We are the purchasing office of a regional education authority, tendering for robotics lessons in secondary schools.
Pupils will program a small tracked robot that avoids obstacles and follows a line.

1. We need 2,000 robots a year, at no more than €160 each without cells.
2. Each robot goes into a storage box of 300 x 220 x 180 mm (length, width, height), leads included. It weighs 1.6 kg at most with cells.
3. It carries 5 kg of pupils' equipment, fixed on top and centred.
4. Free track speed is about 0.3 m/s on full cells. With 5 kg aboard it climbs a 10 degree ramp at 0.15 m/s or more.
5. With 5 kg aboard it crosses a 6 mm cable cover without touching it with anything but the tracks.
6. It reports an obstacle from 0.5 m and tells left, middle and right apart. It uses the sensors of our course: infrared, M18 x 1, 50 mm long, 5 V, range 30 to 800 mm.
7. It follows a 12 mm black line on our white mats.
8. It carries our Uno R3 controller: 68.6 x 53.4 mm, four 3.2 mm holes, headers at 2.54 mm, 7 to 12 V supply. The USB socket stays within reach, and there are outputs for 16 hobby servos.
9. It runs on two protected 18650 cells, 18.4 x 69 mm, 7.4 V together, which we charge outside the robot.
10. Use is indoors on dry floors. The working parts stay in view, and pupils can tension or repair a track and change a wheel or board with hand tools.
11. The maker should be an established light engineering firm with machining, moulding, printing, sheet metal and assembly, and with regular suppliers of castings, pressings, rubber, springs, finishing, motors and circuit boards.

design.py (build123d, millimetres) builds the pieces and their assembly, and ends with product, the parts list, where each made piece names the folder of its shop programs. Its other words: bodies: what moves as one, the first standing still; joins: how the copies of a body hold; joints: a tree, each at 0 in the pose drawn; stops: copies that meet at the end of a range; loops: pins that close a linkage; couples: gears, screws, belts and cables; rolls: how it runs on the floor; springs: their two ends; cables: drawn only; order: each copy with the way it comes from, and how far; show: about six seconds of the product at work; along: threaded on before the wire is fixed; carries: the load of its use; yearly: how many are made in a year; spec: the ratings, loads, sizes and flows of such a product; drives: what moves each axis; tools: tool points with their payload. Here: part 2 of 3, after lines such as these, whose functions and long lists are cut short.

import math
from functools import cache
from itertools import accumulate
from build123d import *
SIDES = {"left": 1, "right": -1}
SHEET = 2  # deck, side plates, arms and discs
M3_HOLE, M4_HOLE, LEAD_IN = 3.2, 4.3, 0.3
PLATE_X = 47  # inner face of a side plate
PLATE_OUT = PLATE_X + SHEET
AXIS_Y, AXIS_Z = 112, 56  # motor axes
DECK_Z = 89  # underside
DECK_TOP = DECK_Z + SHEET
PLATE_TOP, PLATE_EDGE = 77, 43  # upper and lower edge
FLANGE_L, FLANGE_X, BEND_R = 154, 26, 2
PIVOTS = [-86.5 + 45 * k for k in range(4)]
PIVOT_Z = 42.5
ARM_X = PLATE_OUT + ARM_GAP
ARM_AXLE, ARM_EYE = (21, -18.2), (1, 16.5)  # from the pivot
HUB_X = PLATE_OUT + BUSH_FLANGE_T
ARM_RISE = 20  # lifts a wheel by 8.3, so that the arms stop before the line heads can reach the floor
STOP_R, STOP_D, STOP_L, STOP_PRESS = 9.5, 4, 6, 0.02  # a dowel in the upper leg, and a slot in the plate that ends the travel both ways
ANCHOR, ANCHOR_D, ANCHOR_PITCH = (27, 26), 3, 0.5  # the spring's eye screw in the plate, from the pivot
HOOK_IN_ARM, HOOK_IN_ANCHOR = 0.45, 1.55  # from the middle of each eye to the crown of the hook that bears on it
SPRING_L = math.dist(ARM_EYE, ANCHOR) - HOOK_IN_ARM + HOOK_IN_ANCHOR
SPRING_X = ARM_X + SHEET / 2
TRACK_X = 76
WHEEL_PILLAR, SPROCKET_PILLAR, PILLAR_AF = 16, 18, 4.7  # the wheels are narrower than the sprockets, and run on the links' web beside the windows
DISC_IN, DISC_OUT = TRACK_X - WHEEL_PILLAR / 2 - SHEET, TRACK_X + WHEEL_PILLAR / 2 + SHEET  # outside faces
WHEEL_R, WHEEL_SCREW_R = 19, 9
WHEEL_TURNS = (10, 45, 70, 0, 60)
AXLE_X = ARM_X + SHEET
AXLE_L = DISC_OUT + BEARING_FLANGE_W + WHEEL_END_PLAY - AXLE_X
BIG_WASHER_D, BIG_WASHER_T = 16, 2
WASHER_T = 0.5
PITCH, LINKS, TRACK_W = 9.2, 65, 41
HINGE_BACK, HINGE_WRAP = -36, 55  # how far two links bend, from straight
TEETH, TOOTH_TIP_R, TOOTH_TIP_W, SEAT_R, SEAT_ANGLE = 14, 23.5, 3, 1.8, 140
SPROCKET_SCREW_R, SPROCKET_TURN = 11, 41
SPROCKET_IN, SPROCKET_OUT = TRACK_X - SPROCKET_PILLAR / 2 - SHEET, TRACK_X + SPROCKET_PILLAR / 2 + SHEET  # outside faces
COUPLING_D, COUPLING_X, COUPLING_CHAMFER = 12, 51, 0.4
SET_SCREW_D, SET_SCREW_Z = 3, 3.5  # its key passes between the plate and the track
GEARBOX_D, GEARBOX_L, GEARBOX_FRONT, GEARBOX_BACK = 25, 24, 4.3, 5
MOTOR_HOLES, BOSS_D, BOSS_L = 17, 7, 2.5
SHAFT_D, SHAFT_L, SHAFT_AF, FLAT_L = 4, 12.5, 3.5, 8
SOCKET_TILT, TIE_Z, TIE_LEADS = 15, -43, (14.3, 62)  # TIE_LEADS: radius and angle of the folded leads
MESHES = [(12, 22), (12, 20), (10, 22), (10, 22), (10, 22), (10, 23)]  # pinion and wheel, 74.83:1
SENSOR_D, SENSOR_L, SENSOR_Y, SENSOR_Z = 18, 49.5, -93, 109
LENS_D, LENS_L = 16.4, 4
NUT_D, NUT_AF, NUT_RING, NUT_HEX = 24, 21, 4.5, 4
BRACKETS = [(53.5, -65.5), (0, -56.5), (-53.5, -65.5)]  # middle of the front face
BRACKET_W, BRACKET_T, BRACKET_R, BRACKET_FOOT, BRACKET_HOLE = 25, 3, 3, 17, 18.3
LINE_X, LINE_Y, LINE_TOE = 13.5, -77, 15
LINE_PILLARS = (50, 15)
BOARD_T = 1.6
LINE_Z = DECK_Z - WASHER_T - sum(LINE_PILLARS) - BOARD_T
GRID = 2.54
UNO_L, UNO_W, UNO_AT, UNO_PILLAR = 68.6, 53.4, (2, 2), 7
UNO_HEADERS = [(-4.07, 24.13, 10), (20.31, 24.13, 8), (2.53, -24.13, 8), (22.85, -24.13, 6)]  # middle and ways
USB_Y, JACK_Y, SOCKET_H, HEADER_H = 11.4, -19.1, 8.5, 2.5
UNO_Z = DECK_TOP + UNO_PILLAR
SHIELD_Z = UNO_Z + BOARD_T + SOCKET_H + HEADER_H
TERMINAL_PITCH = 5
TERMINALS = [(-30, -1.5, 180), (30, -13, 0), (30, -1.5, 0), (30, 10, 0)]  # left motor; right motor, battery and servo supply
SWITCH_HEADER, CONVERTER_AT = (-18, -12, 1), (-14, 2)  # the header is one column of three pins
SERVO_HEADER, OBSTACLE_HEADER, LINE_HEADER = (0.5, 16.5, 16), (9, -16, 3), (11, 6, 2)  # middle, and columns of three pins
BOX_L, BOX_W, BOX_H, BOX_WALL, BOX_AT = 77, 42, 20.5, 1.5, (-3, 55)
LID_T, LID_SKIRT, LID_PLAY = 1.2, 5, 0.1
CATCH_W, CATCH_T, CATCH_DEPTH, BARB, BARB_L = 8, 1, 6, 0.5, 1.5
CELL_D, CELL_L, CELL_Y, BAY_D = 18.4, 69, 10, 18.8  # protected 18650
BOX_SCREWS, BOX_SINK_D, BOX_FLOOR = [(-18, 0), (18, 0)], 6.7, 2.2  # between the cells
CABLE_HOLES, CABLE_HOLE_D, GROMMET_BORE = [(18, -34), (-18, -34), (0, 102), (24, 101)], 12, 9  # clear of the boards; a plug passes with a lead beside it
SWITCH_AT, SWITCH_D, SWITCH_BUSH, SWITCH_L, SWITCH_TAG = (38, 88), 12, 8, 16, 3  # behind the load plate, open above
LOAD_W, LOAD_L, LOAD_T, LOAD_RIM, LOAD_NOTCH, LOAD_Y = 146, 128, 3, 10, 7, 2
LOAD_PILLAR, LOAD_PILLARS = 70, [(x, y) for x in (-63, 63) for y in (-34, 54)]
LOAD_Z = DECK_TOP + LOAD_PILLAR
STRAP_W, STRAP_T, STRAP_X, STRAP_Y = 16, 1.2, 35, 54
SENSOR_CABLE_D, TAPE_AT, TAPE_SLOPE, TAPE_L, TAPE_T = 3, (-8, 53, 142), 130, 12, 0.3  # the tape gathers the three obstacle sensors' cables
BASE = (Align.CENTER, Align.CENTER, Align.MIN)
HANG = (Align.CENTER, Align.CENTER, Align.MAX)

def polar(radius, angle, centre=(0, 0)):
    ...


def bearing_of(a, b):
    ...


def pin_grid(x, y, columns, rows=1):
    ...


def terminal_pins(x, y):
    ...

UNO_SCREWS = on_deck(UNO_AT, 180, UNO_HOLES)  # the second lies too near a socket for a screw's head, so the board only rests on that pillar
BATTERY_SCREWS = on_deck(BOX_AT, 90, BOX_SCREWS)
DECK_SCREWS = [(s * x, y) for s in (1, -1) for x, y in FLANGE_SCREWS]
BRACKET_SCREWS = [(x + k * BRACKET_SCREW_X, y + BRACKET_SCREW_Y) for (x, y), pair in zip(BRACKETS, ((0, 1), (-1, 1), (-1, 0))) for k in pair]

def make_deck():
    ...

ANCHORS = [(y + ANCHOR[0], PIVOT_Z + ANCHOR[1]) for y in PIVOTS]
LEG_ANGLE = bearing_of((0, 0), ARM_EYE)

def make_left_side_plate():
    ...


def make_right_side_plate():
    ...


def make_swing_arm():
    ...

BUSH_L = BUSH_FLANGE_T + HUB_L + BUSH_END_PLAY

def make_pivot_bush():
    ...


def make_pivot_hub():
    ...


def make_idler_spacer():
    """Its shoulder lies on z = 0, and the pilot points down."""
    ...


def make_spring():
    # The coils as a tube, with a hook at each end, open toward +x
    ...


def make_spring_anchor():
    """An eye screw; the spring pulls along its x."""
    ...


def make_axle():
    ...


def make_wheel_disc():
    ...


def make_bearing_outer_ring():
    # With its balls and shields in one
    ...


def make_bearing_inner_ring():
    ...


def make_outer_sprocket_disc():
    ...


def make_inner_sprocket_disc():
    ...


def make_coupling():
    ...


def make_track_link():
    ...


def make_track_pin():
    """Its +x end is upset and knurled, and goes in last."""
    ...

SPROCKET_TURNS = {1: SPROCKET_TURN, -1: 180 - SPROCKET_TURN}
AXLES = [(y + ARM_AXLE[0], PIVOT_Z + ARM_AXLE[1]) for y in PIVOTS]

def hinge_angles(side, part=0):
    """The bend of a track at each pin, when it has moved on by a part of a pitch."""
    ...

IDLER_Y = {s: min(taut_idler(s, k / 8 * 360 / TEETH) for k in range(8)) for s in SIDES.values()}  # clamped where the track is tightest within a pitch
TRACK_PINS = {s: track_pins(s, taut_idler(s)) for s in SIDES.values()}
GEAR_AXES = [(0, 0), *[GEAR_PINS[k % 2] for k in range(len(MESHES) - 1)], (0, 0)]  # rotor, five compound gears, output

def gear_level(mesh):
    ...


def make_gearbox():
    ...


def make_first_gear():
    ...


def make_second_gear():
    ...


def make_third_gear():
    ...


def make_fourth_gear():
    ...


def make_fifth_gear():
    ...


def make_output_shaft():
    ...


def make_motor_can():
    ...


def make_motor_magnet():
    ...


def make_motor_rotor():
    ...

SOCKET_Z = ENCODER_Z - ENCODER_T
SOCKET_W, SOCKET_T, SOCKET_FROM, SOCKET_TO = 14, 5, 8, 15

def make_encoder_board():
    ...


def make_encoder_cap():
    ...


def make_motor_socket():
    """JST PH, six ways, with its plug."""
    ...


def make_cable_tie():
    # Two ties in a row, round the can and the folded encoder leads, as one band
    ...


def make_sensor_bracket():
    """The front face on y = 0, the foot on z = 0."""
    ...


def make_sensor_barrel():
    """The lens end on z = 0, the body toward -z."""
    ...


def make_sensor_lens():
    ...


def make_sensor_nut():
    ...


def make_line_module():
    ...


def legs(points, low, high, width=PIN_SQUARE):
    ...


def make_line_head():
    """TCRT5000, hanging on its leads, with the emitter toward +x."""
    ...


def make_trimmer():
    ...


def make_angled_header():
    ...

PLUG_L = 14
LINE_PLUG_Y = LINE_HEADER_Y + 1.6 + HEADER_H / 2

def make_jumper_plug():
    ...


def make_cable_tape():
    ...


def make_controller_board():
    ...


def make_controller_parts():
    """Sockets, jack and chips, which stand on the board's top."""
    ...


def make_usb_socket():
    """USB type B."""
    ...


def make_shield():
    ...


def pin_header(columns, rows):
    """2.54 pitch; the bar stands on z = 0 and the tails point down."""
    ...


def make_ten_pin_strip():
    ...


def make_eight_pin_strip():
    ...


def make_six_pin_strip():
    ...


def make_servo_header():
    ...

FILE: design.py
def make_obstacle_header():
    return pin_header(OBSTACLE_HEADER[2], 3)


def make_line_header():
    return pin_header(LINE_HEADER[2], 3)


def make_switch_header():
    return pin_header(SWITCH_HEADER[2], 3)


def make_converter():
    with BuildPart() as converter:
        Box(13, 8, 1.6, align=BASE)
        with Locations((3, 0)):
            Box(5, 5, 4.5, align=BASE)  # coil
        legs(pin_grid(0, 0, 3), -BOARD_T - 1, 0)
    return converter.part


TERMINAL_D, TERMINAL_H, TERMINAL_WIRE_Z = 7.6, 10, 3.4


def make_terminal_block():
    """Two ways; the wires enter from +x."""
    half = TERMINAL_D / 2
    with BuildPart() as block:
        with BuildSketch(Plane.XZ):
            Polygon((-half, 0), (half, 0), (half, 6.5), (half - 1.3, TERMINAL_H), (1 - half, TERMINAL_H), (-half, 6.5), align=None)
        extrude(amount=TERMINAL_PITCH, both=True)
        with Locations(*terminal_pins(0, 0)):
            with Locations((half, 0, TERMINAL_WIRE_Z)):
                Box(5, 3, 3, mode=Mode.SUBTRACT)
            with Locations((0, 0, TERMINAL_H)):
                Cylinder(1.7, 3, mode=Mode.SUBTRACT)
                Box(0.7, 3.2, 4.4, mode=Mode.SUBTRACT)
            Cylinder(0.5, BOARD_T + 1.5, align=HANG)
    return block.part


def make_power_switch():
    with BuildPart() as switch:
        Cylinder(7, 1.5, align=BASE)
        Cylinder(4.5, 4, align=BASE)
        Cylinder(SWITCH_D / 2, SWITCH_BUSH, align=HANG)
        Cylinder(5, SWITCH_L, align=HANG)
        with Locations((0, 0, -SWITCH_L)), GridLocations(0, 5, 1, 2):
            Box(2, 0.6, SWITCH_TAG, align=HANG)
    return switch.part


# ---------------------------------------------------------------- load plate

def make_load_plate():
    """The underside on z = 0; the rim is bent up on four sides, with open corners."""
    with BuildPart() as plate:
        for plane, width, length in ((Plane.XZ, LOAD_W, LOAD_L), (Plane.YZ, LOAD_L, LOAD_W)):
            with BuildSketch(plane):
                with Locations((0, LOAD_RIM)):
                    RectangleRounded(width, 2 * LOAD_RIM, 2 * LOAD_T)
                    RectangleRounded(width - 2 * LOAD_T, 2 * (LOAD_RIM - LOAD_T), LOAD_T, mode=Mode.SUBTRACT)
                Rectangle(width, LOAD_RIM, align=(Align.CENTER, Align.MIN), mode=Mode.INTERSECT)
            extrude(amount=length / 2 - LOAD_NOTCH, both=True)
        with Locations(*[(x, y - LOAD_Y) for x, y in LOAD_PILLARS]):
            Hole(M3_HOLE / 2)
        with BuildSketch():
            with GridLocations(2 * STRAP_X, 2 * STRAP_Y, 2, 2):
                SlotOverall(STRAP_W + 4, STRAP_T + 2)
        extrude(amount=LOAD_T, mode=Mode.SUBTRACT)
    return plate.part


def make_load_strap():
    # Closed on the empty plate, without its spare length
    with BuildPart() as strap:
        Box(STRAP_W, 2 * STRAP_Y + STRAP_T, LOAD_T + 2 * STRAP_T)
        Box(2 * STRAP_W, 2 * STRAP_Y - STRAP_T, LOAD_T, mode=Mode.SUBTRACT)
    return strap.part


# ---------------------------------------------------------------- battery box (bought): the cells lie along x

CELL_Z, RIVET_D = BOX_WALL + BAY_D / 2, 2.5
CELL_SHIFT = BOX_L / 2 - BOX_WALL - 1 - CELL_L / 2  # toward the plus contact


def make_battery_box():
    with BuildPart() as box:
        Box(BOX_L, BOX_W, BOX_H - LID_SKIRT, align=BASE)
        with GridLocations(BOX_L - BOX_WALL, 0, 2, 1):
            Box(BOX_WALL, BOX_W, BOX_H, align=BASE)
        with Locations((0, 0, CELL_Z)), GridLocations(0, 2 * CELL_Y, 1, 2):
            Cylinder(BAY_D / 2, BOX_L - 2 * BOX_WALL, rotation=(0, 90, 0), mode=Mode.SUBTRACT)
            Box(BOX_L - 2 * BOX_WALL, CELL_D - 0.8, BOX_H, align=BASE, mode=Mode.SUBTRACT)  # the lips snap over the cells
            Cylinder(RIVET_D / 2, BOX_L, rotation=(0, 90, 0), mode=Mode.SUBTRACT)
        with Locations((0, 0, BOX_H)):
            Box(BOX_L / 3, BOX_W, BOX_H + 4, mode=Mode.SUBTRACT)  # room for fingers
        with Locations(*[(x, y, BOX_FLOOR) for x, y in BOX_SCREWS]):
            Cylinder(BOX_SINK_D / 2, BOX_H, align=BASE, mode=Mode.SUBTRACT)
            CounterSinkHole(M3_HOLE / 2, BOX_SINK_D / 2, counter_sink_angle=90)
        with Locations((0, 0, BOX_H - CATCH_DEPTH)), GridLocations(BOX_L, 0, 2, 1):
            Box(2 * (BARB + LID_PLAY), CATCH_W + 2 * LID_PLAY, BARB_L + LID_PLAY, align=HANG, mode=Mode.SUBTRACT)  # notches for the lid's catches
    return box.part


def make_battery_lid():
    """It lies on the box's end walls, and a catch snaps into each."""
    inside, ledge = BOX_L / 2 + LID_PLAY, BOX_H - CATCH_DEPTH
    catch = [(inside, BOX_H + LID_T), (inside, ledge), (BOX_L / 2 - BARB, ledge), (BOX_L / 2 - BARB, ledge - 0.3), (inside, ledge - BARB_L),
             (inside + CATCH_T, ledge - BARB_L), (inside + CATCH_T, BOX_H + LID_T)]
    with BuildPart() as lid:
        with Locations((0, 0, BOX_H)):
            Box(2 * inside, BOX_W, LID_T, align=BASE)
            with GridLocations(0, BOX_W - LID_T, 1, 2):
                Box(BOX_L - 2 * (BOX_WALL + LID_PLAY), LID_T, LID_SKIRT - LID_PLAY, align=HANG)
        with BuildSketch(Plane.XZ):
            Polygon(*catch, align=None)
            mirror(about=Plane.YZ)
        extrude(amount=CATCH_W / 2, both=True)
    return lid.part


def make_cell_contacts():
    """The plus rivet and the minus spring of one cell."""
    wall = BOX_L / 2 - BOX_WALL
    with BuildPart() as contacts:
        with Locations(Location((wall, 0, 0), (0, -90, 0))):
            Cylinder(3, 1, align=BASE)
        with Locations(Location((-wall, 0, 0), (0, 90, 0))):
            Cone(5.5, 3, wall + CELL_SHIFT - CELL_L / 2, align=BASE)
            Cone(4.8, 2.3, wall + CELL_SHIFT - CELL_L / 2, align=BASE, mode=Mode.SUBTRACT)
            Cylinder(5, 0.4, align=BASE)
        with Locations(Location((wall, 0, 0), (0, 90, 0)), Location((-wall, 0, 0), (0, -90, 0))):
            Cylinder(RIVET_D / 2, BOX_WALL, align=BASE)
            with Locations((0, 0, BOX_WALL)):
                Cylinder(2, 0.4, align=BASE)
    return contacts.part


def make_cell():
    with BuildPart() as cell:
        Cylinder(CELL_D / 2, CELL_L - 1.2, align=BASE)
        chamfer(cell.edges().filter_by(GeomType.CIRCLE), 0.4)
        Cylinder(3.3, CELL_L, align=BASE)
    return cell.part


# ---------------------------------------------------------------- standard parts

def cap_screw(d, length, low=False):
    head, height, key = (7, 2.8, 2.5) if low else {2: (3.8, 2, 1.5), 3: (5.5, 3, 2.5), 4: (7, 4, 3)}[d]
    with BuildPart() as screw:
        Cylinder(head / 2, height, align=BASE)
        chamfer(screw.edges().group_by(Axis.Z)[-1], d / 10)
        Cylinder(d / 2, length, align=HANG)
        with BuildSketch(Plane.XY.offset(height)):
            RegularPolygon(key / 2, 6, major_radius=False)
        extrude(amount=-0.55 * d, mode=Mode.SUBTRACT)
    return screw.part


def button_screw(length):
    with BuildPart() as screw:
        with BuildSketch(Plane.XZ):
            with BuildLine():
                Polyline((1.2, 1.65), (0, 1.65), (0, -length), (1.5, -length), (1.5, 0), (2.85, 0), (2.85, 0.25))
                RadiusArc((2.85, 0.25), (1.2, 1.65), -3.2)
            make_face()
        revolve(axis=Axis.Z)
        with BuildSketch(Plane.XY.offset(1.65)):
            RegularPolygon(1, 6, major_radius=False)
        extrude(amount=-1.1, mode=Mode.SUBTRACT)
    return screw.part


BOX_HEAD_D = 5.6


def make_box_screw():
    with BuildPart() as screw:
        Cone(1.5, BOX_HEAD_D / 2, BOX_HEAD_D / 2 - 1.5, align=HANG)
        Cylinder(1.5, 8, align=HANG)
        Box(3, 0.7, 1.4, mode=Mode.SUBTRACT)
        Box(0.7, 3, 1.4, mode=Mode.SUBTRACT)
    return screw.part


def make_grommet():
    with BuildPart() as grommet:
        with Locations((0, 0, -1), (0, 0, SHEET)):
            Cylinder(CABLE_HOLE_D / 2 + 1.5, 1, align=BASE)
        Cylinder(CABLE_HOLE_D / 2, SHEET, align=BASE)
        Hole(GROMMET_BORE / 2)
        rims = grommet.edges().group_by(Axis.Z)
        fillet(rims[0] + rims[-1], 0.6)
    return grommet.part


def make_stop_pin():
    with BuildPart() as pin:
        Cylinder(STOP_D / 2, STOP_L, align=BASE)
        chamfer(pin.edges().filter_by(GeomType.CIRCLE), 0.4)
    return pin.part


def make_set_screw():
    with BuildPart() as screw:
        Cylinder(1.5, 4, align=HANG)
        chamfer(screw.edges().group_by(Axis.Z)[0], 0.4)
        with BuildSketch():
            RegularPolygon(0.75, 6, major_radius=False)
        extrude(amount=-1.5, mode=Mode.SUBTRACT)
    return screw.part


def nut(d, flats, height, collar=0):
    with BuildPart() as part:
        with BuildSketch():
            RegularPolygon(flats / 2, 6, major_radius=False)
        extrude(amount=height)
        if collar:
            Cylinder(flats / 2 - 0.2, height + collar, align=BASE)
            fillet(part.edges().group_by(Axis.Z)[-1], 0.6)
        Hole(d / 2)
    return part.part


def washer(bore, outside, thickness):
    with BuildPart() as part:
        Cylinder(outside / 2, thickness, align=BASE)
        Hole(bore / 2)
    return part.part


def pillar_tap(length):
    return min(8, length - 2)


def pillar(length, stud=0):
    """Hexagon aluminium, M3 at both ends; a stud points down."""
    with BuildPart() as part:
        with BuildSketch():
            RegularPolygon(PILLAR_AF / 2, 6, major_radius=False)
        extrude(amount=length)
        with Locations((0, 0, length)):
            Cylinder(1.5, pillar_tap(length), align=HANG, mode=Mode.SUBTRACT)
        if stud:
            Cylinder(1.5, stud, align=HANG)
        else:
            Cylinder(1.5, pillar_tap(length), align=BASE, mode=Mode.SUBTRACT)
    return part.part


# ---------------------------------------------------------------- places

def across(side, x, at, turn=0, way=1):
    """On one side at a distance x from the middle and at (y, z); z points outward, or inward for way -1."""
    return Plane((side * x, *at), (0, *polar(1, turn)), (side * way, 0, 0)).location


def under(x, y, z):
    return Location((x, y, z), (180, 0, 0))


STATIONS = [(s, y) for s in SIDES.values() for y in PIVOTS]  # arms
WHEELS = [(s, at, turn) for s in SIDES.values() for at, turn in zip(AXLES, WHEEL_TURNS)]
WHEELS += [(s, (s * IDLER_Y[s], AXIS_Z), WHEEL_TURNS[-1]) for s in SIDES.values()]  # eight road wheels, then two idlers
ROAD_WHEELS, IDLERS = WHEELS[:len(STATIONS)], WHEELS[len(STATIONS):]
SPROCKETS = [(s, (-s * AXIS_Y, AXIS_Z), SPROCKET_TURNS[s]) for s in SIDES.values()]
WHEEL_PILLARS, SPROCKET_PILLARS = ([(s, polar(radius, turn + 120 * k, at), turn + 120 * k) for s, at, turn in rims for k in range(3)]
                                   for rims, radius in ((WHEELS, WHEEL_SCREW_R), (SPROCKETS, SPROCKET_SCREW_R)))
FACES, SPROCKET_FACES = [(DISC_IN, -1), (DISC_OUT, 1)], [(SPROCKET_IN, -1), (SPROCKET_OUT, 1)]
DISC_SCREWS = [across(s, x, at, turn, way) for pillars, faces in ((WHEEL_PILLARS, FACES), (SPROCKET_PILLARS, SPROCKET_FACES)) for s, at, turn in pillars for x, way in faces]
MOTORS = [across(s, PLATE_X, at, 90 - 90 * s) for s, at, _ in SPROCKETS]
LINK_PLACES = [Location((s * TRACK_X, *a), (bearing_of(a, b), 0, 0)) * Rot(0, 180, 0) for s in SIDES.values() for a, b in zip(TRACK_PINS[s], TRACK_PINS[s][1:])]
SPRING_SLOPE = bearing_of(ARM_EYE, ANCHOR)
SPRING_ENDS = [[(s * SPRING_X, *polar(d + HOOK_IN_ARM, SPRING_SLOPE, (y + ARM_EYE[0], PIVOT_Z + ARM_EYE[1]))) for d in (0, SPRING_L)] for s, y in STATIONS]
SENSORS = [Location((x, SENSOR_Y, SENSOR_Z), (90, 0, 0)) for x, _ in BRACKETS]
LINE_MODULES = [Location((s * LINE_X, LINE_Y, LINE_Z), -s * LINE_TOE) for s in SIDES.values()]
UNO, SHIELD = Location((*UNO_AT, UNO_Z), 180), Location((*UNO_AT, SHIELD_Z), 180)
ON_SHIELD = SHIELD * Pos(0, 0, BOARD_T)
STRIPS = [SHIELD * under(x, y, 0) for x, y, _ in UNO_HEADERS]
SHIELD_PLUGS = [ON_SHIELD * Pos(x, y, HEADER_H) for header in (OBSTACLE_HEADER, LINE_HEADER, SWITCH_HEADER) for x, y in pin_grid(*header)]
LINE_PLUGS = [module * Plane((0, LINE_PLUG_Y, BOARD_T + GRID / 2), (0, 0, 1), (0, 1, 0)).location for module in LINE_MODULES]
TAPE = Plane(TAPE_AT, (1, 0, 0), (0, *polar(1, TAPE_SLOPE))).location
BOX = Location((*BOX_AT, DECK_Z), -90) * Rot(180, 0, 0)
CELLS = [BOX * Location((0, s * CELL_Y, CELL_Z), 90 - 90 * s) for s in (1, -1)]

if __name__ == "__main__":
    arm, bush, spring, axle, disc = make_swing_arm(), make_pivot_bush(), make_spring(), make_axle(), make_wheel_disc()
    hub, stop_pin, spacer = make_pivot_hub(), make_stop_pin(), make_idler_spacer()
    anchor, outer_ring, inner_ring, link, pin = make_spring_anchor(), make_bearing_outer_ring(), make_bearing_inner_ring(), make_track_link(), make_track_pin()
    coupling, outer_disc, inner_disc, set_screw = make_coupling(), make_outer_sprocket_disc(), make_inner_sprocket_disc(), make_set_screw()
    gearbox, shaft, can, magnet, rotor = make_gearbox(), make_output_shaft(), make_motor_can(), make_motor_magnet(), make_motor_rotor()
    gears = [make_first_gear(), make_second_gear(), make_third_gear(), make_fourth_gear(), make_fifth_gear()]
    gear_places = [[motor * Pos(*GEAR_AXES[k + 1], gear_level(k)) for motor in MOTORS] for k in range(len(gears))]
    encoder, cap, socket, tie = make_encoder_board(), make_encoder_cap(), make_motor_socket(), make_cable_tie()
    bracket, barrel, lens, sensor_nut = make_sensor_bracket(), make_sensor_barrel(), make_sensor_lens(), make_sensor_nut()
    line_board, head, trimmer, angled, plug = make_line_module(), make_line_head(), make_trimmer(), make_angled_header(), make_jumper_plug()
    strip, terminal, contacts, cell, box_screw = make_eight_pin_strip(), make_terminal_block(), make_cell_contacts(), make_cell(), make_box_screw()
    m2x5, m3x8, m4x10, m4x14, low_m4x16 = cap_screw(2, 5), cap_screw(3, 8), cap_screw(4, 10), cap_screw(4, 14), cap_screw(4, 16, low=True)
    button_5, button_6, button_8, button_10 = (button_screw(length) for length in (5, 6, 8, 10))
    m3_nut, locknut, grommet = nut(3, 5.5, 2.4), nut(4, 7, 3.2, 1.8), make_grommet()
    m2_washer, m3_washer, m4_washer, big_washer = washer(2.2, 5, 0.3), washer(M3_HOLE, 7, WASHER_T), washer(M4_HOLE, 8, WASHER_T), washer(M4_HOLE, BIG_WASHER_D, BIG_WASHER_T)
    wheel_pillar, sprocket_pillar = pillar(WHEEL_PILLAR), pillar(SPROCKET_PILLAR)
    long_pillar, short_pillar, board_pillar = pillar(LINE_PILLARS[0]), pillar(LINE_PILLARS[1], 6), pillar(UNO_PILLAR, 8)
    load_pillar, load_strap = pillar(LOAD_PILLAR), make_load_strap()
    assembly = Compound(children=[
        Pos(0, 0, DECK_Z) * make_deck(),  # Deck-1
        Pos(0, 0, 0) * make_left_side_plate(),  # Left side plate-1
        Pos(0, 0, 0) * make_right_side_plate(),  # Right side plate-1
        *[Pos(x, y, DECK_TOP) * button_10 for x, y in DECK_SCREWS],  # Deck screw
        *[under(x, y, DECK_Z - SHEET) * m3_nut for x, y in DECK_SCREWS],  # Deck nut
        *[Pos(x, y, DECK_Z) * grommet for x, y in CABLE_HOLES],  # Grommet
        *[across(s, PLATE_OUT, (y, PIVOT_Z)) * bush for s, y in STATIONS],  # Pivot bush
        *[across(s, ARM_X + (1 - s) * SHEET / 2, (y, PIVOT_Z), 0, s) * arm for s, y in STATIONS],  # Swing arm
        *[across(s, HUB_X, (y, PIVOT_Z)) * hub for s, y in STATIONS],  # Pivot hub
        *[across(s, AXLE_X - STOP_L, polar(STOP_R, LEG_ANGLE, (y, PIVOT_Z))) * stop_pin for s, y in STATIONS],  # Stop pin
        *[across(s, x, (y, PIVOT_Z)) * m4_washer for x in (PLATE_OUT + BUSH_L, PLATE_X - WASHER_T) for s, y in STATIONS],  # Pivot washer
        *[across(s, PLATE_OUT + BUSH_L + WASHER_T, (y, PIVOT_Z)) * low_m4x16 for s, y in STATIONS],  # Pivot screw
        *[across(s, PLATE_X - WASHER_T, (y, PIVOT_Z), 0, -1) * locknut for s, y in STATIONS],  # Pivot locknut
        *[across(s, PLATE_OUT, at, SPRING_SLOPE) * anchor for s in SIDES.values() for at in ANCHORS],  # Spring anchor
        *[Plane(a, (s, 0, 0), Vector(b) - Vector(a)).location * spring for (s, _), (a, b) in zip(STATIONS, SPRING_ENDS)],  # Spring
        *[across(s, AXLE_X, at) * axle for s, at, _ in WHEELS],  # Axle
        *[across(s, ARM_X - WASHER_T, at) * m4_washer for s, at, _ in ROAD_WHEELS],  # Axle washer
        *[across(s, ARM_X - WASHER_T, at, 0, -1) * m4x10 for s, at, _ in ROAD_WHEELS],  # Axle screw
        *[across(s, PLATE_X - BIG_WASHER_T, at) * big_washer for s, at, _ in IDLERS],  # Idler washer
        *[across(s, PLATE_OUT, at) * spacer for s, at, _ in IDLERS],  # Idler spacer
        *[across(s, PLATE_X - BIG_WASHER_T, at, 0, -1) * m4x14 for s, at, _ in IDLERS],  # Idler screw
        *[across(s, x - way * SHEET, at, turn, way) * disc for s, at, turn in WHEELS for x, way in FACES],  # Wheel disc
        *[across(s, x, at, 0, way) * outer_ring for s, at, _ in WHEELS for x, way in FACES],  # Bearing outer ring
        *[across(s, x, at, 0, way) * inner_ring for s, at, _ in WHEELS for x, way in FACES],  # Bearing inner ring
        *[across(s, DISC_IN + SHEET, at, turn) * wheel_pillar for s, at, turn in WHEEL_PILLARS],  # Wheel pillar
        *[across(s, SPROCKET_IN + SHEET, at, turn) * sprocket_pillar for s, at, turn in SPROCKET_PILLARS],  # Sprocket pillar
        *[place * m3x8 for place in DISC_SCREWS],  # Disc screw
        *[across(s, AXLE_X + AXLE_L, at) * m2_washer for s, at, _ in WHEELS],  # Retaining washer
        *[across(s, AXLE_X + AXLE_L + 0.3, at) * m2x5 for s, at, _ in WHEELS],  # Retaining screw
        *[motor * gearbox for motor in MOTORS],  # Gearbox
        *[motor * shaft for motor in MOTORS],  # Output shaft
        *[place * gears[0] for place in gear_places[0]],  # First gear
        *[place * gears[1] for place in gear_places[1]],  # Second gear
        *[place * gears[2] for place in gear_places[2]],  # Third gear
        *[place * gears[3] for place in gear_places[3]],  # Fourth gear
        *[place * gears[4] for place in gear_places[4]],  # Fifth gear
        *[motor * can for motor in MOTORS],  # Motor can
        *[motor * Rot(0, 0, a) * magnet for motor in MOTORS for a in (90, 270)],  # Motor magnet
        *[motor * rotor for motor in MOTORS],  # Motor rotor
        *[motor * encoder for motor in MOTORS],  # Encoder board
        *[motor * cap for motor in MOTORS],  # Encoder cap
        *[motor * socket for motor in MOTORS],  # Motor socket
        *[motor * Pos(0, 0, TIE_Z) * tie for motor in MOTORS],  # Cable tie
        *[motor * Pos(0, k * MOTOR_HOLES / 2, SHEET) * button_6 for motor in MOTORS for k in (1, -1)],  # Motor screw
        *[across(s, COUPLING_X, at, turn) * coupling for s, at, turn in SPROCKETS],  # Coupling
        *[across(s, COUPLING_X + SET_SCREW_Z, polar(SHAFT_AF - SHAFT_D / 2 + 4, turn, at), turn) * Rot(0, 90, 0) * set_screw for s, at, turn in SPROCKETS],  # Set screw
        *[across(s, SPROCKET_IN, at, turn) * inner_disc for s, at, turn in SPROCKETS],  # Inner sprocket disc
        *[across(s, SPROCKET_OUT - SHEET, at, turn) * outer_disc for s, at, turn in SPROCKETS],  # Outer sprocket disc
        *[across(s, SPROCKET_OUT, at) * m4_washer for s, at, _ in SPROCKETS],  # Hub washer
        *[across(s, SPROCKET_OUT + WASHER_T, at) * m4x10 for s, at, _ in SPROCKETS],  # Hub screw
        *[place * link for place in LINK_PLACES],  # Track link
        *[place * Rot(0, 0, 180 * (place.position.X > 0)) * pin for place in LINK_PLACES],  # Track pin
        *[Pos(x, y, DECK_TOP) * bracket for x, y in BRACKETS],  # Sensor bracket
        *[Pos(x, y, DECK_TOP + BRACKET_T) * button_8 for x, y in BRACKET_SCREWS],  # Bracket screw
        *[under(x, y, DECK_Z) * m3_nut for x, y in BRACKET_SCREWS],  # Bracket nut
        *[place * barrel for place in SENSORS],  # Sensor barrel
        *[place * lens for place in SENSORS],  # Sensor lens
        *[Location((x, y + dy, SENSOR_Z), (turn, 0, 0)) * sensor_nut for dy, turn in ((0, 90), (BRACKET_T, -90)) for x, y in BRACKETS],  # Sensor nut
        *[place * Pos(0, 0, BOARD_T + LINE_PILLARS[1]) * long_pillar for place in LINE_MODULES],  # Long pillar
        *[place * under(0, 0, BOARD_T + LINE_PILLARS[1]) * short_pillar for place in LINE_MODULES],  # Short pillar
        *[Pos(s * LINE_X, LINE_Y, DECK_Z - WASHER_T) * m3_washer for s in SIDES.values()],  # Pillar washer
        *[Pos(s * LINE_X, LINE_Y, DECK_TOP) * m3x8 for s in SIDES.values()],  # Pillar screw
        *[place * line_board for place in LINE_MODULES],  # Line module
        *[place * head for place in LINE_MODULES],  # Line head
        *[place * trimmer for place in LINE_MODULES],  # Trimmer
        *[place * angled for place in LINE_MODULES],  # Angled header
        *[place * under(0, 0, 0) * button_6 for place in LINE_MODULES],  # Module screw
        *[Pos(x, y, DECK_TOP) * board_pillar for x, y in UNO_SCREWS],  # Board pillar
        *[under(x, y, DECK_Z - SHEET * (abs(x) > FLANGE_X)) * m3_nut for x, y in UNO_SCREWS],  # Pillar nut
        *[Pos(x, y, UNO_Z + BOARD_T) * button_5 for x, y in UNO_SCREWS[:1] + UNO_SCREWS[2:]],  # Board screw
        UNO * make_controller_board(),  # Controller board-1
        UNO * Pos(0, 0, BOARD_T) * make_controller_parts(),  # Controller parts-1
        UNO * Pos(0, 0, BOARD_T) * make_usb_socket(),  # USB socket-1
        SHIELD * make_shield(),  # Shield-1
        STRIPS[0] * make_ten_pin_strip(),  # Ten pin strip-1
        *[place * strip for place in STRIPS[1:3]],  # Eight pin strip
        STRIPS[3] * make_six_pin_strip(),  # Six pin strip-1
        ON_SHIELD * Pos(*SERVO_HEADER[:2]) * make_servo_header(),  # Servo header-1
        ON_SHIELD * Pos(*OBSTACLE_HEADER[:2]) * make_obstacle_header(),  # Obstacle header-1
        ON_SHIELD * Pos(*LINE_HEADER[:2]) * make_line_header(),  # Line header-1
        *[ON_SHIELD * Location((x, y), turn) * terminal for x, y, turn in TERMINALS],  # Terminal block
        ON_SHIELD * Pos(*SWITCH_HEADER[:2]) * make_switch_header(),  # Switch header-1
        ON_SHIELD * Pos(*CONVERTER_AT) * make_converter(),  # Converter-1
        Pos(*SWITCH_AT, DECK_TOP) * make_power_switch(),  # Power switch-1
        under(*SWITCH_AT, DECK_Z) * nut(SWITCH_D, 14, 2),  # Switch nut-1
        *[place * plug for place in SHIELD_PLUGS + LINE_PLUGS],  # Jumper plug
        TAPE * make_cable_tape(),  # Cable tape-1
        BOX * make_battery_box(),  # Battery box-1
        BOX * make_battery_lid(),  # Battery lid-1
        *[place * contacts for place in CELLS],  # Cell contacts
        *[place * Location((CELL_SHIFT - CELL_L / 2, 0, 0), (0, 90, 0)) * cell for place in CELLS],  # Cell
        *[BOX * Pos(x, y, BOX_FLOOR - (BOX_SINK_D - BOX_HEAD_D) / 2) * box_screw for x, y in BOX_SCREWS],  # Box screw
        *[Pos(x, y, DECK_TOP) * m3_nut for x, y in BATTERY_SCREWS],  # Box nut
        *[Pos(x, y, DECK_TOP) * load_pillar for x, y in LOAD_PILLARS],  # Load pillar
        *[under(x, y, DECK_Z) * button_6 for x, y in LOAD_PILLARS],  # Load pillar screw
        Pos(0, LOAD_Y, LOAD_Z) * make_load_plate(),  # Load plate-1
        *[Pos(x, y, LOAD_Z + LOAD_T) * button_8 for x, y in LOAD_PILLARS],  # Load plate screw
        *[Pos(s * STRAP_X, LOAD_Y, LOAD_Z + LOAD_T / 2) * load_strap for s in SIDES.values()],  # Load strap
    ])


# ---------------------------------------------------------------- product

def copies(name, count, group=1):
    """The names of the group-th run of count copies."""
    return [f"{name}-{(group - 1) * count + k + 1}" for k in range(count)]


def each(n, *names):
    return [f"{name}-{n}" for name in names]


def made(folder, material, finish, **more):
    return {"folder": folder, "material": material, "finish": finish, **more}


def unit(name, material, finish, grams, **more):
    return {"bought": name, "material": material, "finish": finish, "grams": grams, **more}


def standard(name, finish="stainless steel"):
    return {"bought": name, "finish": finish}


def thread(d, pitch, start, end, male=False):
    return {"male": male, "d": d, "pitch": pitch, "from": list(start), "to": list(end)}


def bought_pillar(length, stud=0):
    top = thread(3, 0.5, (0, 0, length), (0, 0, length - pillar_tap(length)))
    foot = thread(3, 0.5, (0, 0, 0), (0, 0, -stud or pillar_tap(length)), male=bool(stud))
    kind = f"male-female hexagon standoff M3 x {length} + {stud}" if stud else f"hexagon standoff M3 x {length}, female-female"
    grams = round(0.052 * length - 0.019 * (pillar_tap(length) + (-stud or pillar_tap(length))), 1)
    return unit(f"{kind}, {PILLAR_AF} across flats, aluminium", "aluminium 6061-T6", "aluminium", grams, threads=[top, foot])


def spot(place, x=0, y=0, z=0):
    return [round(v, 2) for v in (place * Pos(x, y, z)).position]


def heading(place, x, y, z):
    return [round(b - a, 4) for a, b in zip(place.position, (place * Pos(x, y, z)).position)]


def cable(d, finish, *points):
    ways = [(Vector(*points[min(k + 1, len(points) - 1)]) - Vector(*p)).normalized() if k == 0 else
            (Vector(*p) - Vector(*points[k - 1])).normalized() + ((Vector(*points[k + 1]) - Vector(*p)).normalized() if k + 1 < len(points) else Vector()) for k, p in enumerate(points)]
    return {"d": d, "finish": finish, "through": [["frame", list(p), [round(v, 3) for v in way.normalized()]] for p, way in zip(points, ways)]}


def put(names, way=None, travel=20, **more):
    return {"put": list(names), **({"from": list(way), "travel": travel} if way else {}), **more}


def way_out(side, place):
    """A link is lifted until its horns clear the discs, and drawn off sideways; between deck and sprocket it first moves forward."""
    _, y, z = spot(place, y=PITCH / 2)
    sideways = [side * 45, 0, 0]
    if math.dist((y, z), (-side * AXIS_Y, AXIS_Z)) < TOOTH_TIP_R + PITCH:
        return [heading(place, 0, 0, 6), [0, -40, 0], sideways] if z > AXIS_Z and abs(y) < AXIS_Y + PITCH / 2 else [heading(place, 0, 0, 11), sideways]
    return [heading(place, 0, 0, 4 if z > AXIS_Z and abs(y) < FLANGE_L / 2 else 7), sideways]


UP, DOWN, FRONT = (0, 0, 1), (0, 0, -1), (0, -1, 0)
GEARMOTOR = "gear motor 25 mm with spur gearbox 74.83:1 and Hall encoder, 9 V, 150 rpm, 0.29 N m"
GEAR_NAMES = ["First gear", "Second gear", "Third gear", "Fourth gear", "Fifth gear"]
BEARING = "flanged ball bearing MF74ZZ, 4 x 7 x 2.5"
SENSOR = "infrared obstacle sensor E18-D80NK, M18 x 1, 5 V 25 mA, NPN"
CONTROLLER = "controller board Uno R3, ATmega328P, 7 to 12 V in, 5 V out"
BATTERY_BOX = "battery box with a snap-on lid for two 18650 cells in series, 7.4 V"
SHEET_ALLOY, BLACK, SILVER = "aluminium 5052-H32", "black anodised", "aluminium"
STATION_NAMES = [f"{side} %s {k + 1}" for side in SIDES for k in range(len(PIVOTS))]
WHEEL_NAMES = [name % "wheel" for name in STATION_NAMES] + [f"{side} idler" for side in SIDES]
TRACKS = {side: copies("Track link", LINKS, n) for n, side in enumerate(SIDES, 1)}

pieces = {
    "Deck": made("deck", SHEET_ALLOY, BLACK),
    "Left side plate": made("left_side_plate", SHEET_ALLOY, BLACK),
    "Right side plate": made("right_side_plate", SHEET_ALLOY, BLACK),

    "Swing arm": made("swing_arm", SHEET_ALLOY, SILVER),
    "Pivot bush": made("pivot_bush", "brass C360", "brass"),
    "Pivot hub": made("pivot_hub", "stainless steel 303", "stainless steel"),
    "Idler spacer": made("idler_spacer", "aluminium 6061-T6", SILVER),
    "Spring": made("spring", "spring steel", "blackened steel"),
    "Axle": made("axle", "stainless steel 303", "stainless steel"),
    "Wheel disc": made("wheel_disc", SHEET_ALLOY, SILVER),
    "Inner sprocket disc": made("inner_sprocket_disc", SHEET_ALLOY, SILVER),
    "Outer sprocket disc": made("outer_sprocket_disc", SHEET_ALLOY, SILVER),
    "Coupling": made("coupling", "aluminium 6061-T6", SILVER),
    "Track link": made("track_link", "acetal (POM)", "black plastic"),
    "Track pin": made("track_pin", "stainless steel 304", "stainless steel"),
    "Sensor bracket": made("sensor_bracket", "acrylic", "clear"),
    "Load plate": made("load_plate", "acrylic", "clear"),
    "Line module": made("line_module", "FR4", "black plastic"),
    "Shield": made("shield", "FR4", "#16264f plastic"),
    "Gearbox": unit(GEARMOTOR, "steel", "zinc steel", 30, threads=[thread(3, 0.5, (0, k * MOTOR_HOLES / 2, 0), (0, k * MOTOR_HOLES / 2, -GEARBOX_FRONT)) for k in (1, -1)]),
    "Output shaft": unit(GEARMOTOR, "steel", "steel", 2.7),
    **{name: unit(GEARMOTOR, "sintered steel", "steel", 1.1) for name in GEAR_NAMES},
    "Motor can": unit(GEARMOTOR, "steel", "zinc steel", 21),
    "Motor magnet": unit(GEARMOTOR, "ferrite", "dark grey plastic", 6.2),
    "Motor rotor": unit(GEARMOTOR, "steel, copper", "copper", 24),
    "Encoder board": unit(GEARMOTOR, "FR4", "#1d5c3c plastic", 1.6),
    "Encoder cap": unit(GEARMOTOR, "ABS", "black plastic", 1.5),
    "Motor socket": unit(GEARMOTOR, "PA6", "white plastic", 0.8),
    "Spring anchor": unit("spring anchor eye screw M3", "stainless steel 304", "stainless steel", 0.27, threads=[thread(ANCHOR_D, ANCHOR_PITCH, (0, 0, 0), (0, 0, -SHEET), male=True)]),
    "Grommet": unit("rubber grommet for a 12 mm hole in 2 mm sheet, 9 mm bore", "rubber", "black rubber", 0.4),
    "Cable tape": unit("PVC insulating tape, 12 wide", "PVC", "black plastic", 0.1, flexible=True),
    "Cable tie": unit("pair of cable ties 2.5 x 60, nylon, 80 N", "PA6", "white plastic", 0.3, flexible=True),
    "Bearing outer ring": unit(BEARING, "bearing steel", "steel", 0.3),
    "Bearing inner ring": unit(BEARING, "bearing steel", "steel", 0.15),
    "Wheel pillar": bought_pillar(WHEEL_PILLAR),
    "Sprocket pillar": bought_pillar(SPROCKET_PILLAR),
    "Long pillar": bought_pillar(LINE_PILLARS[0]),
    "Short pillar": bought_pillar(LINE_PILLARS[1], 6),
    "Board pillar": bought_pillar(UNO_PILLAR, 8),
    "Load pillar": bought_pillar(LOAD_PILLAR),
    "Load strap": unit("hook-and-loop strap 16 x 450, nylon", "PA6", "black plastic", 6, flexible=True),
    "Sensor barrel": unit(SENSOR, "ABS", "#f2a915 plastic", 17, threads=[thread(SENSOR_D, 1, (0, 0, -LENS_L), (0, 0, -SENSOR_L), male=True)]),
    "Sensor lens": unit(SENSOR, "PC", "#33142c plastic", 0.6),
    "Sensor nut": unit("plastic sensor nut M18 x 1", "ABS", "black plastic", 1.4, threads=[thread(SENSOR_D, 1, (0, 0, 0), (0, 0, NUT_RING + NUT_HEX))]),
    "Line head": unit("reflective optical sensor TCRT5000", "PC", "black plastic", 0.3),
    "Trimmer": unit("trimmer potentiometer 3362P, 10k", "PBT-GF30", "#22359a plastic", 0.4),
    "Angled header": unit("right-angle pin strip, 3 pins at 2.54", "PBT-GF30", "black plastic", 0.2),
    "Jumper plug": unit("jumper socket housing 1x3 with crimp contacts, 2.54 mm pitch", "PA6", "black plastic", 0.4),
    "Controller board": unit(CONTROLLER, "FR4", "#16264f plastic", 12),
    "Controller parts": unit(CONTROLLER, "PBT-GF30", "black plastic", 10),
    "USB socket": unit(CONTROLLER, "brass", "nickel", 3),
    **{name: unit(f"straight pin strip, {size} pins at 2.54", "PBT-GF30", "black plastic", grams) for name, size, grams in (
        ("Ten pin strip", "1x10", 0.6), ("Eight pin strip", "1x8", 0.5), ("Six pin strip", "1x6", 0.4),
        ("Servo header", "3x16", 2.9), ("Obstacle header", "3x3", 0.5), ("Line header", "3x2", 0.4), ("Switch header", "1x3", 0.2))},
    "Terminal block": unit("screw terminal block KF301, 2 ways, 5 mm pitch, 10 A", "PA6", "#1f62c4 plastic", 1.6),
    "Converter": unit("step-up converter module, 4 to 8.4 V in, 7.5 V 0.5 A out", "FR4", "#1d5c3c plastic", 1.5),
    "Power switch": unit("latching panel push switch M12 x 1, one pole, 30 V 0.1 A", "PA6", "grey plastic", 5, threads=[thread(SWITCH_D, 1, (0, 0, 0), (0, 0, -SWITCH_BUSH), male=True)]),
    "Switch nut": unit("hexagon nut M12 x 1, 14 across flats, 2 thick", "brass", "nickel", 1, threads=[thread(SWITCH_D, 1, (0, 0, 0), (0, 0, 2))]),
    "Battery box": unit(BATTERY_BOX, "PP", "black plastic", 14),
    "Battery lid": unit(BATTERY_BOX, "PP", "black plastic", 4.5),
    "Cell contacts": unit(BATTERY_BOX, "spring steel, nickel plated", "nickel", 0.7, flexible=True),
    "Cell": unit("protected lithium-ion cell 18650, 3.7 V 2600 mAh, with its protection board, 8 A", "steel", "#2f6fb5 plastic", 47),
    "Box screw": unit("countersunk screw ISO7046 M3x8", "steel", "zinc steel", 0.45, threads=[thread(3, 0.5, (0, 0, -1.3), (0, 0, -8), male=True)]),
    "Deck screw": standard("ISO7380 M3x10"),
    **dict.fromkeys(("Bracket screw", "Load plate screw"), standard("ISO7380 M3x8")),
    **dict.fromkeys(("Motor screw", "Module screw", "Load pillar screw"), standard("ISO7380 M3x6")),
    "Board screw": standard("ISO7380 M3x5"),
    **dict.fromkeys(("Disc screw", "Pillar screw"), standard("ISO4762 M3x8")),
    **dict.fromkeys(("Axle screw", "Hub screw"), standard("ISO4762 M4x10")),
    "Idler screw": standard("ISO4762 M4x14"),
    "Pivot screw": unit("low head socket screw DIN7984 M4x16", "stainless steel 304", "stainless steel", 1.9, threads=[thread(4, 0.7, (0, 0, -2), (0, 0, -16), male=True)]),
    "Stop pin": standard("ISO2338 4x6"),
    "Retaining screw": standard("ISO4762 M2x5"),
    "Set screw": standard("ISO4026 M3x4", "blackened steel"),
    **dict.fromkeys(("Deck nut", "Bracket nut", "Pillar nut", "Box nut"), standard("ISO4032 M3")),
    "Pivot locknut": standard("ISO10511 M4"),
    "Retaining washer": standard("ISO7089 M2"),
    "Pillar washer": standard("ISO7089 M3"),
    **dict.fromkeys(("Pivot washer", "Axle washer", "Hub washer"), unit("small washer ISO7092 M4, 8 x 0.5", "stainless steel 304", "stainless steel", 0.14)),
    "Idler washer": unit("large washer M4, 16 x 2", "stainless steel 304", "stainless steel", 2.9),
}

bodies, joints, joins, stops, loops, couples, springs, drives = {"frame": []}, [], [], [], [], [], [], []
order = [put(["Deck-1"]), put(copies("Grommet", len(CABLE_HOLES)), UP),
         put(["Left side plate-1", "Right side plate-1"], DOWN), put(copies("Deck screw", len(DECK_SCREWS)), UP), put(copies("Deck nut", len(DECK_SCREWS)), DOWN)]

# Load pillars, whose screws the tracks will cover, and the power switch
order += [put(copies("Load pillar", len(LOAD_PILLARS)), UP), put(copies("Load pillar screw", len(LOAD_PILLARS)), DOWN),
          put(["Power switch-1"], UP, 30), put(["Switch nut-1"], DOWN)]

# Brackets, battery box, controller and line modules
order += [put(copies("Sensor bracket", 3), UP), put(copies("Bracket screw", 6), UP), put(copies("Bracket nut", 6), DOWN)]
order += [put(["Battery box-1", *copies("Cell contacts", 2)], DOWN, 30), put(copies("Box screw", 2), DOWN, 30), put(copies("Box nut", 2), UP),
          put(copies("Board pillar", 4), UP), put(copies("Pillar nut", 4), DOWN),
          put(each(1, "Controller board", "Controller parts", "USB socket"), UP), put(copies("Board screw", 3), UP),
          put(copies("Pillar washer", 2), DOWN), put(copies("Long pillar", 2), DOWN), put(copies("Pillar screw", 2), UP), put(copies("Short pillar", 2), DOWN)]
for n in (1, 2):
    joins += [[part, f"Line module-{n}", "solder"] for part in each(n, "Line head", "Trimmer", "Angled header")]
    joins += [[f"Jumper plug-{len(SHIELD_PLUGS) + n}", f"Angled header-{n}", "press"], [f"Cell-{n}", "Battery box-1", "snap"], [f"Cell contacts-{n}", "Battery box-1", "stake"]]
    order += [{"group": f"line module {n}", "steps": [put([f"Line module-{n}"]), put([f"Line head-{n}"], DOWN), put(each(n, "Trimmer", "Angled header"), UP),
                                                      put([f"Jumper plug-{len(SHIELD_PLUGS) + n}"], heading(LINE_MODULES[n - 1], 0, 1, 0))]},
              put([f"@line module {n}"], DOWN), put([f"Module screw-{n}"], DOWN)]

# Swing arms. The eye screws are threadlocked, square to their springs, and the hooks are threaded into the eyes with pliers.
# Unladen, an arm lies on its lower stop, so that its spring stays hooked and the track can be tensioned without lifting a wheel.
for n, ((s, y), name, ends) in enumerate(zip(STATIONS, STATION_NAMES, SPRING_ENDS), 1):
    arm_name, out, inward = name % "arm", (s, 0, 0), (-s, 0, 0)
    plate = "Left side plate-1" if s > 0 else "Right side plate-1"
    bodies[arm_name] = each(n, "Swing arm", "Pivot hub", "Stop pin", "Axle", "Axle washer", "Axle screw", "Retaining washer", "Retaining screw") + copies("Bearing inner ring", 2, n)
    joints.append({"name": arm_name, "type": "hinge", "on": "frame", "moves": arm_name, "at": [s * (ARM_X + SHEET / 2), y, PIVOT_Z], "axis": [1, 0, 0], "range": [0, ARM_RISE]})
    joins += [[part, f"Swing arm-{n}", "press"] for part in each(n, "Pivot hub", "Stop pin")]
    stops += [{"joint": arm_name, "at": at, "between": [f"Stop pin-{n}", plate]} for at in (0, ARM_RISE)]
    springs.append({"copy": f"Spring-{n}", "from": [arm_name, list(ends[0])], "to": ["frame", list(ends[1])]})
    order += [{"group": arm_name, "steps": [put([f"Swing arm-{n}"]), put(each(n, "Pivot hub", "Stop pin"), inward),
                                            put([f"Axle-{n}"], out), put([f"Axle washer-{n}"], inward), put([f"Axle screw-{n}"], inward)]},
              put([f"Pivot bush-{n}"], out), put([f"@{arm_name}"], out), put([f"Pivot washer-{n}"], out), put([f"Pivot screw-{n}"], out),
              put([f"Pivot washer-{len(STATIONS) + n}"], inward, 10), put([f"Pivot locknut-{n}"], inward, 10), put([f"Spring anchor-{n}"], out), put([f"Spring-{n}"], out)]

# Idler axles, then all ten free wheels; the axle, idler, disc and retaining screws take medium threadlocker.
# A wheel is closed on its axle, which lines up the two bearings while the outer screws are tightened.
for k, (s, _, _) in enumerate(IDLERS, 1):
    order += [put([f"Idler spacer-{k}"], (s, 0, 0)), put([f"Idler washer-{k}"], (-s, 0, 0)), put([f"Idler screw-{k}"], (-s, 0, 0)), put([f"Axle-{len(STATIONS) + k}"], (s, 0, 0))]
for n, ((s, at, _), name) in enumerate(zip(WHEELS, WHEEL_NAMES), 1):
    out, inward = (s, 0, 0), (-s, 0, 0)
    discs, outer, inner, screws = copies("Wheel disc", 2, n), copies("Bearing outer ring", 2, n), copies("Bearing inner ring", 2, n), copies("Disc screw", 6, n)
    bodies[name] = discs + outer + screws + copies("Wheel pillar", 3, n)
    joins += [[ring, seat, "press"] for ring, seat in zip(outer, discs)]
    joints.append({"name": name, "type": "hinge", "on": STATION_NAMES[n - 1] % "arm" if n <= len(STATIONS) else "frame", "moves": name, "at": [s * TRACK_X, *at], "axis": [1, 0, 0]})
    order += [{"group": f"{name}, inner half", "steps": [put(discs[:1]), put([outer[0], inner[0]], inward), put(copies("Wheel pillar", 3, n), out), put(screws[::2], inward)]},
              {"group": f"{name}, outer half", "steps": [put(discs[1:]), put([outer[1], inner[1]], out)]},
              put([f"@{name}, inner half"], out, 30), put([f"@{name}, outer half"], out), put(screws[1::2], out), put([f"Retaining washer-{n}"], out), put([f"Retaining screw-{n}"], out)]

# Gearmotors, sprockets and tracks; the motor, set, hub and disc screws take medium threadlocker
for n, ((side, s), (_, at, turn), motor) in enumerate(zip(SIDES.items(), SPROCKETS, MOTORS), 1):
    name, out, inward = f"{side} sprocket", (s, 0, 0), (-s, 0, 0)
    screws, pillars = copies("Disc screw", 6, len(WHEELS) + n), copies("Sprocket pillar", 3, n)
    bodies[name] = each(n, "Output shaft", "Coupling", "Set screw", "Inner sprocket disc", "Outer sprocket disc", "Hub washer", "Hub screw") + screws + pillars
    joints.append({"name": name, "type": "hinge", "on": "frame", "moves": name, "at": spot(motor), "axis": [1, 0, 0]})
    # 9 V motor: on full cells 140 rpm free, 0.3 m/s, and 0.72 N m stalled at 3.5 A. Speeding up a 10 degree slope with 5 kg asks 0.24
    drives.append({"joint": name, "by": each(n, "Gearbox", "Output shaft"), "rated": 0.29, "peak": 0.72, "speed": 840})
    driver, driver_copy = name, f"Output shaft-{n}"
    for mesh, part in reversed(list(enumerate(["Motor rotor", *GEAR_NAMES]))):
        body = f"{side} {part.lower()}"
        bodies[body] = [f"{part}-{n}"]
        joints.append({"name": body, "type": "hinge", "on": "frame", "moves": body, "at": spot(motor, *GEAR_AXES[mesh], gear_level(mesh)), "axis": [1, 0, 0]})
        couples.append({"follows": body, "drive": driver, "ratio": -MESHES[mesh][1] / MESHES[mesh][0], "between": [f"{part}-{n}", driver_copy], "unit": True})
        driver, driver_copy = body, f"{part}-{n}"
    joins += [[f"Cable tie-{n}", f"Motor can-{n}", "tie"]] + [[p, link_name, "press"] for p, link_name in zip(copies("Track pin", LINKS, n), TRACKS[side])]
    order += [put(each(n, "Gearbox", "Output shaft", *GEAR_NAMES, "Motor can", "Motor rotor", "Encoder board", "Encoder cap", "Motor socket") + copies("Motor magnet", 2, n), path=[[-s * 14, 0, 0], [0, -s * 40, 0]]),
              put(copies("Motor screw", 2, n), out), put([f"Cable tie-{n}"], in_place="tied"),
              put([f"Coupling-{n}"], out), put([f"Set screw-{n}"], (0, *polar(1, turn))),
              {"group": name, "steps": [put([f"Inner sprocket disc-{n}"]), put(pillars, out), put(screws[::2], inward), put([f"Outer sprocket disc-{n}"], out), put(screws[1::2], out)]},
              put([f"@{name}"], out, 30), put([f"Hub washer-{n}"], out), put([f"Hub screw-{n}"], out)]
    places = LINK_PLACES[(n - 1) * LINKS:n * LINKS]
    first = min(range(LINKS), key=lambda k: math.dist(TRACK_PINS[s][k], (0, PLATE_TOP)))
    order += [put([TRACKS[side][k % LINKS]], path=way_out(s, places[k % LINKS])) for k in range(first, first + LINKS - 1)]
    order += [put([TRACKS[side][first - 1]], turn={"at": spot(places[first - 1]), "axis": [1, 0, 0], "angle": 45}, path=[[0, -6, -6], [0, 0, -4], [s * 45, 0, 0]]),
              put(copies("Track pin", LINKS, n), out, 40)]

# Each track is a closed chain of hinged links that wraps its sprocket, 129 mm to a turn.
UPPER_RUN = {s: [k for k in range(LINKS) if abs(pins[k][0]) < AXIS_Y and pins[k][1] > AXIS_Z] for s, pins in TRACK_PINS.items()}
for n, (side, s) in enumerate(SIDES.items(), 1):
    names, first, last = [f"{side} link {k + 1}" for k in range(LINKS)], UPPER_RUN[s][0], UPPER_RUN[s][-1]
    pins = [[s * TRACK_X, *at] for at in TRACK_PINS[s]]
    bodies.update({name: [link_name, pin_name] for name, link_name, pin_name in zip(names, TRACKS[side], copies("Track pin", LINKS, n))})
    joints.append({"name": f"{side} track", "type": "slide", "on": "frame", "moves": names[first], "at": pins[first], "axis": list((Vector(pins[last]) - Vector(pins[first])).normalized()),
                   "range": [0, (last - first) * PITCH]})
    joints += [{"name": names[k], "type": "hinge", "on": names[k - 1], "moves": names[k], "at": pins[k], "axis": [1, 0, 0], "limp": True,
                "range": [round(end - hinge_angles(s)[k], 1) for end in (HINGE_BACK, HINGE_WRAP)]} for k in [*range(first + 1, LINKS), *range(first)]]
    loops.append({"between": [names[first - 1], names[first]], "at": pins[first], "axis": [1, 0, 0]})
    couples.append({"follows": f"{side} track", "drive": f"{side} sprocket", "ratio": PITCH * TEETH / 360, "between": [TRACKS[side][last if s > 0 else first - 1], f"Outer sprocket disc-{n}"]})

# Obstacle sensors, shield, cells and load plate
STRIP_COPIES = ["Ten pin strip-1", *copies("Eight pin strip", 2), "Six pin strip-1"]
SHIELD_TOP = [*each(1, "Servo header", "Obstacle header", "Line header", "Switch header", "Converter"), *copies("Terminal block", len(TERMINALS))]
joins += [[part, "Controller board-1", "solder"] for part in each(1, "Controller parts", "USB socket")]
joins += [[part, "Shield-1", "solder"] for part in STRIP_COPIES + SHIELD_TOP] + [[part, "Controller parts-1", "press"] for part in STRIP_COPIES]
joins += [[part, "Obstacle header-1" if k < len(SENSORS) else "Line header-1" if k < len(SENSORS) + len(LINE_MODULES) else "Switch header-1", "press"] for k, part in enumerate(copies("Jumper plug", len(SHIELD_PLUGS)))]
order += [step for n in (1, 2, 3) for step in (put([f"Sensor nut-{3 + n}"], UP, 30), put(each(n, "Sensor barrel", "Sensor lens"), FRONT, 40), put([f"Sensor nut-{n}"], FRONT, 40))]
order += [{"group": "shield", "steps": [put(["Shield-1"]), put(STRIP_COPIES, DOWN), put(SHIELD_TOP, UP)]}, put(["@shield"], UP),
          *[put([plug_name], UP) for plug_name in copies("Jumper plug", len(SHIELD_PLUGS))], put(["Cable tape-1"], in_place="wound"),
          put(copies("Cell", 2), DOWN, 30), put(["Battery lid-1"], DOWN),
          put(["Load plate-1"], UP), put(copies("Load plate screw", len(LOAD_PILLARS)), UP), put(copies("Load strap", 2), in_place="tied")]
joins.append(["Battery lid-1", "Battery box-1", "snap"])
joins += [[part, "Load plate-1", "tie"] for part in copies("Load strap", 2)]

# Rails
#   Battery, 7.4 V (8.4 full), 2.7 A at rated load, 7.3 A at most: two protected 8 A cells in the box > 0.5 mm2 leads through the rear hole > terminal 3 > 8 A fuse >
#     two transistors back to back, which the latching switch turns on and which block a reversed battery > both bridges.
#   Controller, 7.5 to 8 V, 0.25 A: that rail > Schottky diode > step-up converter > VIN pin, so that neither its power jack nor USB can feed the motors or the cells.
#   Logic, 5 V, 0.25 A: the controller's regulator > pin strips > PCA9685 and the five sensor headers.
#   Servo supply, 5 to 6 V: terminal 4 > sixteen servo headers; nothing is plugged in.
# Loads
#   Left motor: bridge U1 (D9, D10; current on A2), terminal 1, red and black leads through the front left hole of the deck.
#   Right motor: bridge U2 (D5, D6; current on A3), terminal 2, red and black leads through the rear hole.
#     Each bridge is four 35 A transistors with 0.5 us of dead time, over a shunt. A motor's plug bears 2 A for good and the 3.5 A of a stall for seconds:
#     a resettable fuse in each motor's lead holds 1.5 A, and opens after about 5 s of stall if the program has not stopped it.
#   Obstacle sensors: D2, D4 and D7, pulled up in the controller, each by its three-core cable.
#   Line modules: A0 and A1, each by a sleeved three-core lead through the front right hole.
#   The sensors' plugs have no key; 5 V is on the middle pin.
#   Encoders: not connected; their four leads are folded and tied to the can.
#   There is no brake, fan or stop button; the latching switch cuts the drives.
RED, DARK, BLUE = "red pvc", "black pvc", "blue pvc"


def socket_pin(motor, way, rise):
    return spot(motor * Rot(0, 0, SOCKET_TILT), 2 * way - 5, SOCKET_TO + 2 + rise, SOCKET_Z - SOCKET_T / 2)


def terminal_mouth(n, way, out):
    x, y, turn = TERMINALS[n]
    return spot(ON_SHIELD * Location((x, y), turn), TERMINAL_D / 2 + out, (way - 0.5) * TERMINAL_PITCH, TERMINAL_WIRE_Z)


def through_deck(hole, dx=0, dy=0):
    return CABLE_HOLES[hole][0] + dx, CABLE_HOLES[hole][1] + dy, DECK_Z + SHEET / 2


def rear_run(lane):
    """From the rear hole to the right of the boards, in one of four lanes that lie side by side."""
    bends = [((1, 96, 96), (-2.2, 0.6)), ((-14, 85, 93), (-1.2, 1.9)), ((-36, 72, 92.5), (-1.5, 1.7)), ((-49, 55, 94), (-2.1, 0.8)), ((-53, 38, 103), (-2.2, 0))]
    return [through_deck(2, 3 - 2 * lane), *[(x + lane * dx, y + lane * dy, z) for (x, y, z), (dx, dy) in bends]]


cables = [
    cable(1.6, RED, socket_pin(MOTORS[0], 0, 0), (-14, -119, 78), (-16, -108, 81), (-19, -88, 75), (-19, -68, 69), (-4, -52, 70), (14, -37, 78), through_deck(0, 0, 1),
          (23, -32, 96), (33, -27.5, 93), (44, -18, 92), (52, -6, 95), (54, -1, 106), terminal_mouth(0, 0, 8), terminal_mouth(0, 0, -2)),
    cable(1.6, DARK, socket_pin(MOTORS[0], 1, 0), (-16, -118, 79), (-18, -106, 85), (-20, -88, 84), (-19, -68, 78), (-4, -55, 76), (14, -40, 80), through_deck(0, 0, -1),
          (23, -34.5, 96), (35, -29.5, 94), (47, -18, 92), (56, -1, 95), (59, 6, 107), terminal_mouth(0, 1, 12), terminal_mouth(0, 1, -2)),
    *[cable(1.6, finish, socket_pin(MOTORS[1], k, 0), socket_pin(MOTORS[1], k, 7 - k), (10 - 2 * k, 117 - k, 84 - 2 * k), (3.5 - 2 * k, 104.5, 84 - k), *rear_run(k),
            (-48 - 2 * k, 22 - 4 * k, 113), terminal_mouth(1, k, 6), terminal_mouth(1, k, -2)) for k, finish in enumerate((RED, DARK))],
    cable(1.8, DARK, *[spot(BOX, BOX_L / 2 + out, k * CELL_Y, CELL_Z) for k, out in ((-1, 0.4), (-0.6, 1.4), (0.6, 1.4), (1, 0.4))]),  # joins the cells in series
    *[cable(1.8, finish, spot(BOX, -BOX_L / 2 - 0.4, side * CELL_Y, CELL_Z), spot(BOX, -BOX_L / 2 - 6, side * 5, CELL_Z - 2),
            *rear_run(2 + k), (-54 - 2 * k, 14 - 4 * k, 112), terminal_mouth(2, k, 8), terminal_mouth(2, k, -2)) for k, (side, finish) in enumerate(((-1, RED), (1, DARK)))],
]
for motor in MOTORS:
    for way, finish in enumerate(("white pvc", "yellow pvc", "orange pvc", "green pvc"), 2):
        x, y = polar(0.9, 90 * way, polar(*TIE_LEADS))
        cables.append(cable(1.1, finish, socket_pin(motor, way, 0), spot(motor, 2 * way - 10, 20, SOCKET_Z + 2), spot(motor, x - 2, y + 1.5, TIE_Z - 5), spot(motor, x, y, TIE_Z), spot(motor, x + 1, y - 0.3, TIE_Z + 10)))
# The power switch's two leads rise through the rear left hole and drop onto the shield
for k, finish in zip((-1, 1), (RED, DARK)):
    end = spot(SHIELD_PLUGS[-1], 0, k * GRID, PLUG_L)
    cables.append(cable(1.2, finish, spot(Pos(*SWITCH_AT, DECK_TOP), 0, 2.5 * k, -SWITCH_L - SWITCH_TAG), (36, 89 + 2.5 * k, 67), (30, 94 + 2 * k, 67), (25 + k, 100 + 0.8 * k, 76),
                        through_deck(3, k, 0.8 * k), (24 + k, 96, 97), (24 + k, 75, 97), (24 + k, 50, 103), (22 + k, 36, 122), (20 + 0.5 * k, (36 + end[1]) / 2, 144 + 4 * k),
                        spot(SHIELD_PLUGS[-1], 0, k * GRID, PLUG_L + 8), end))
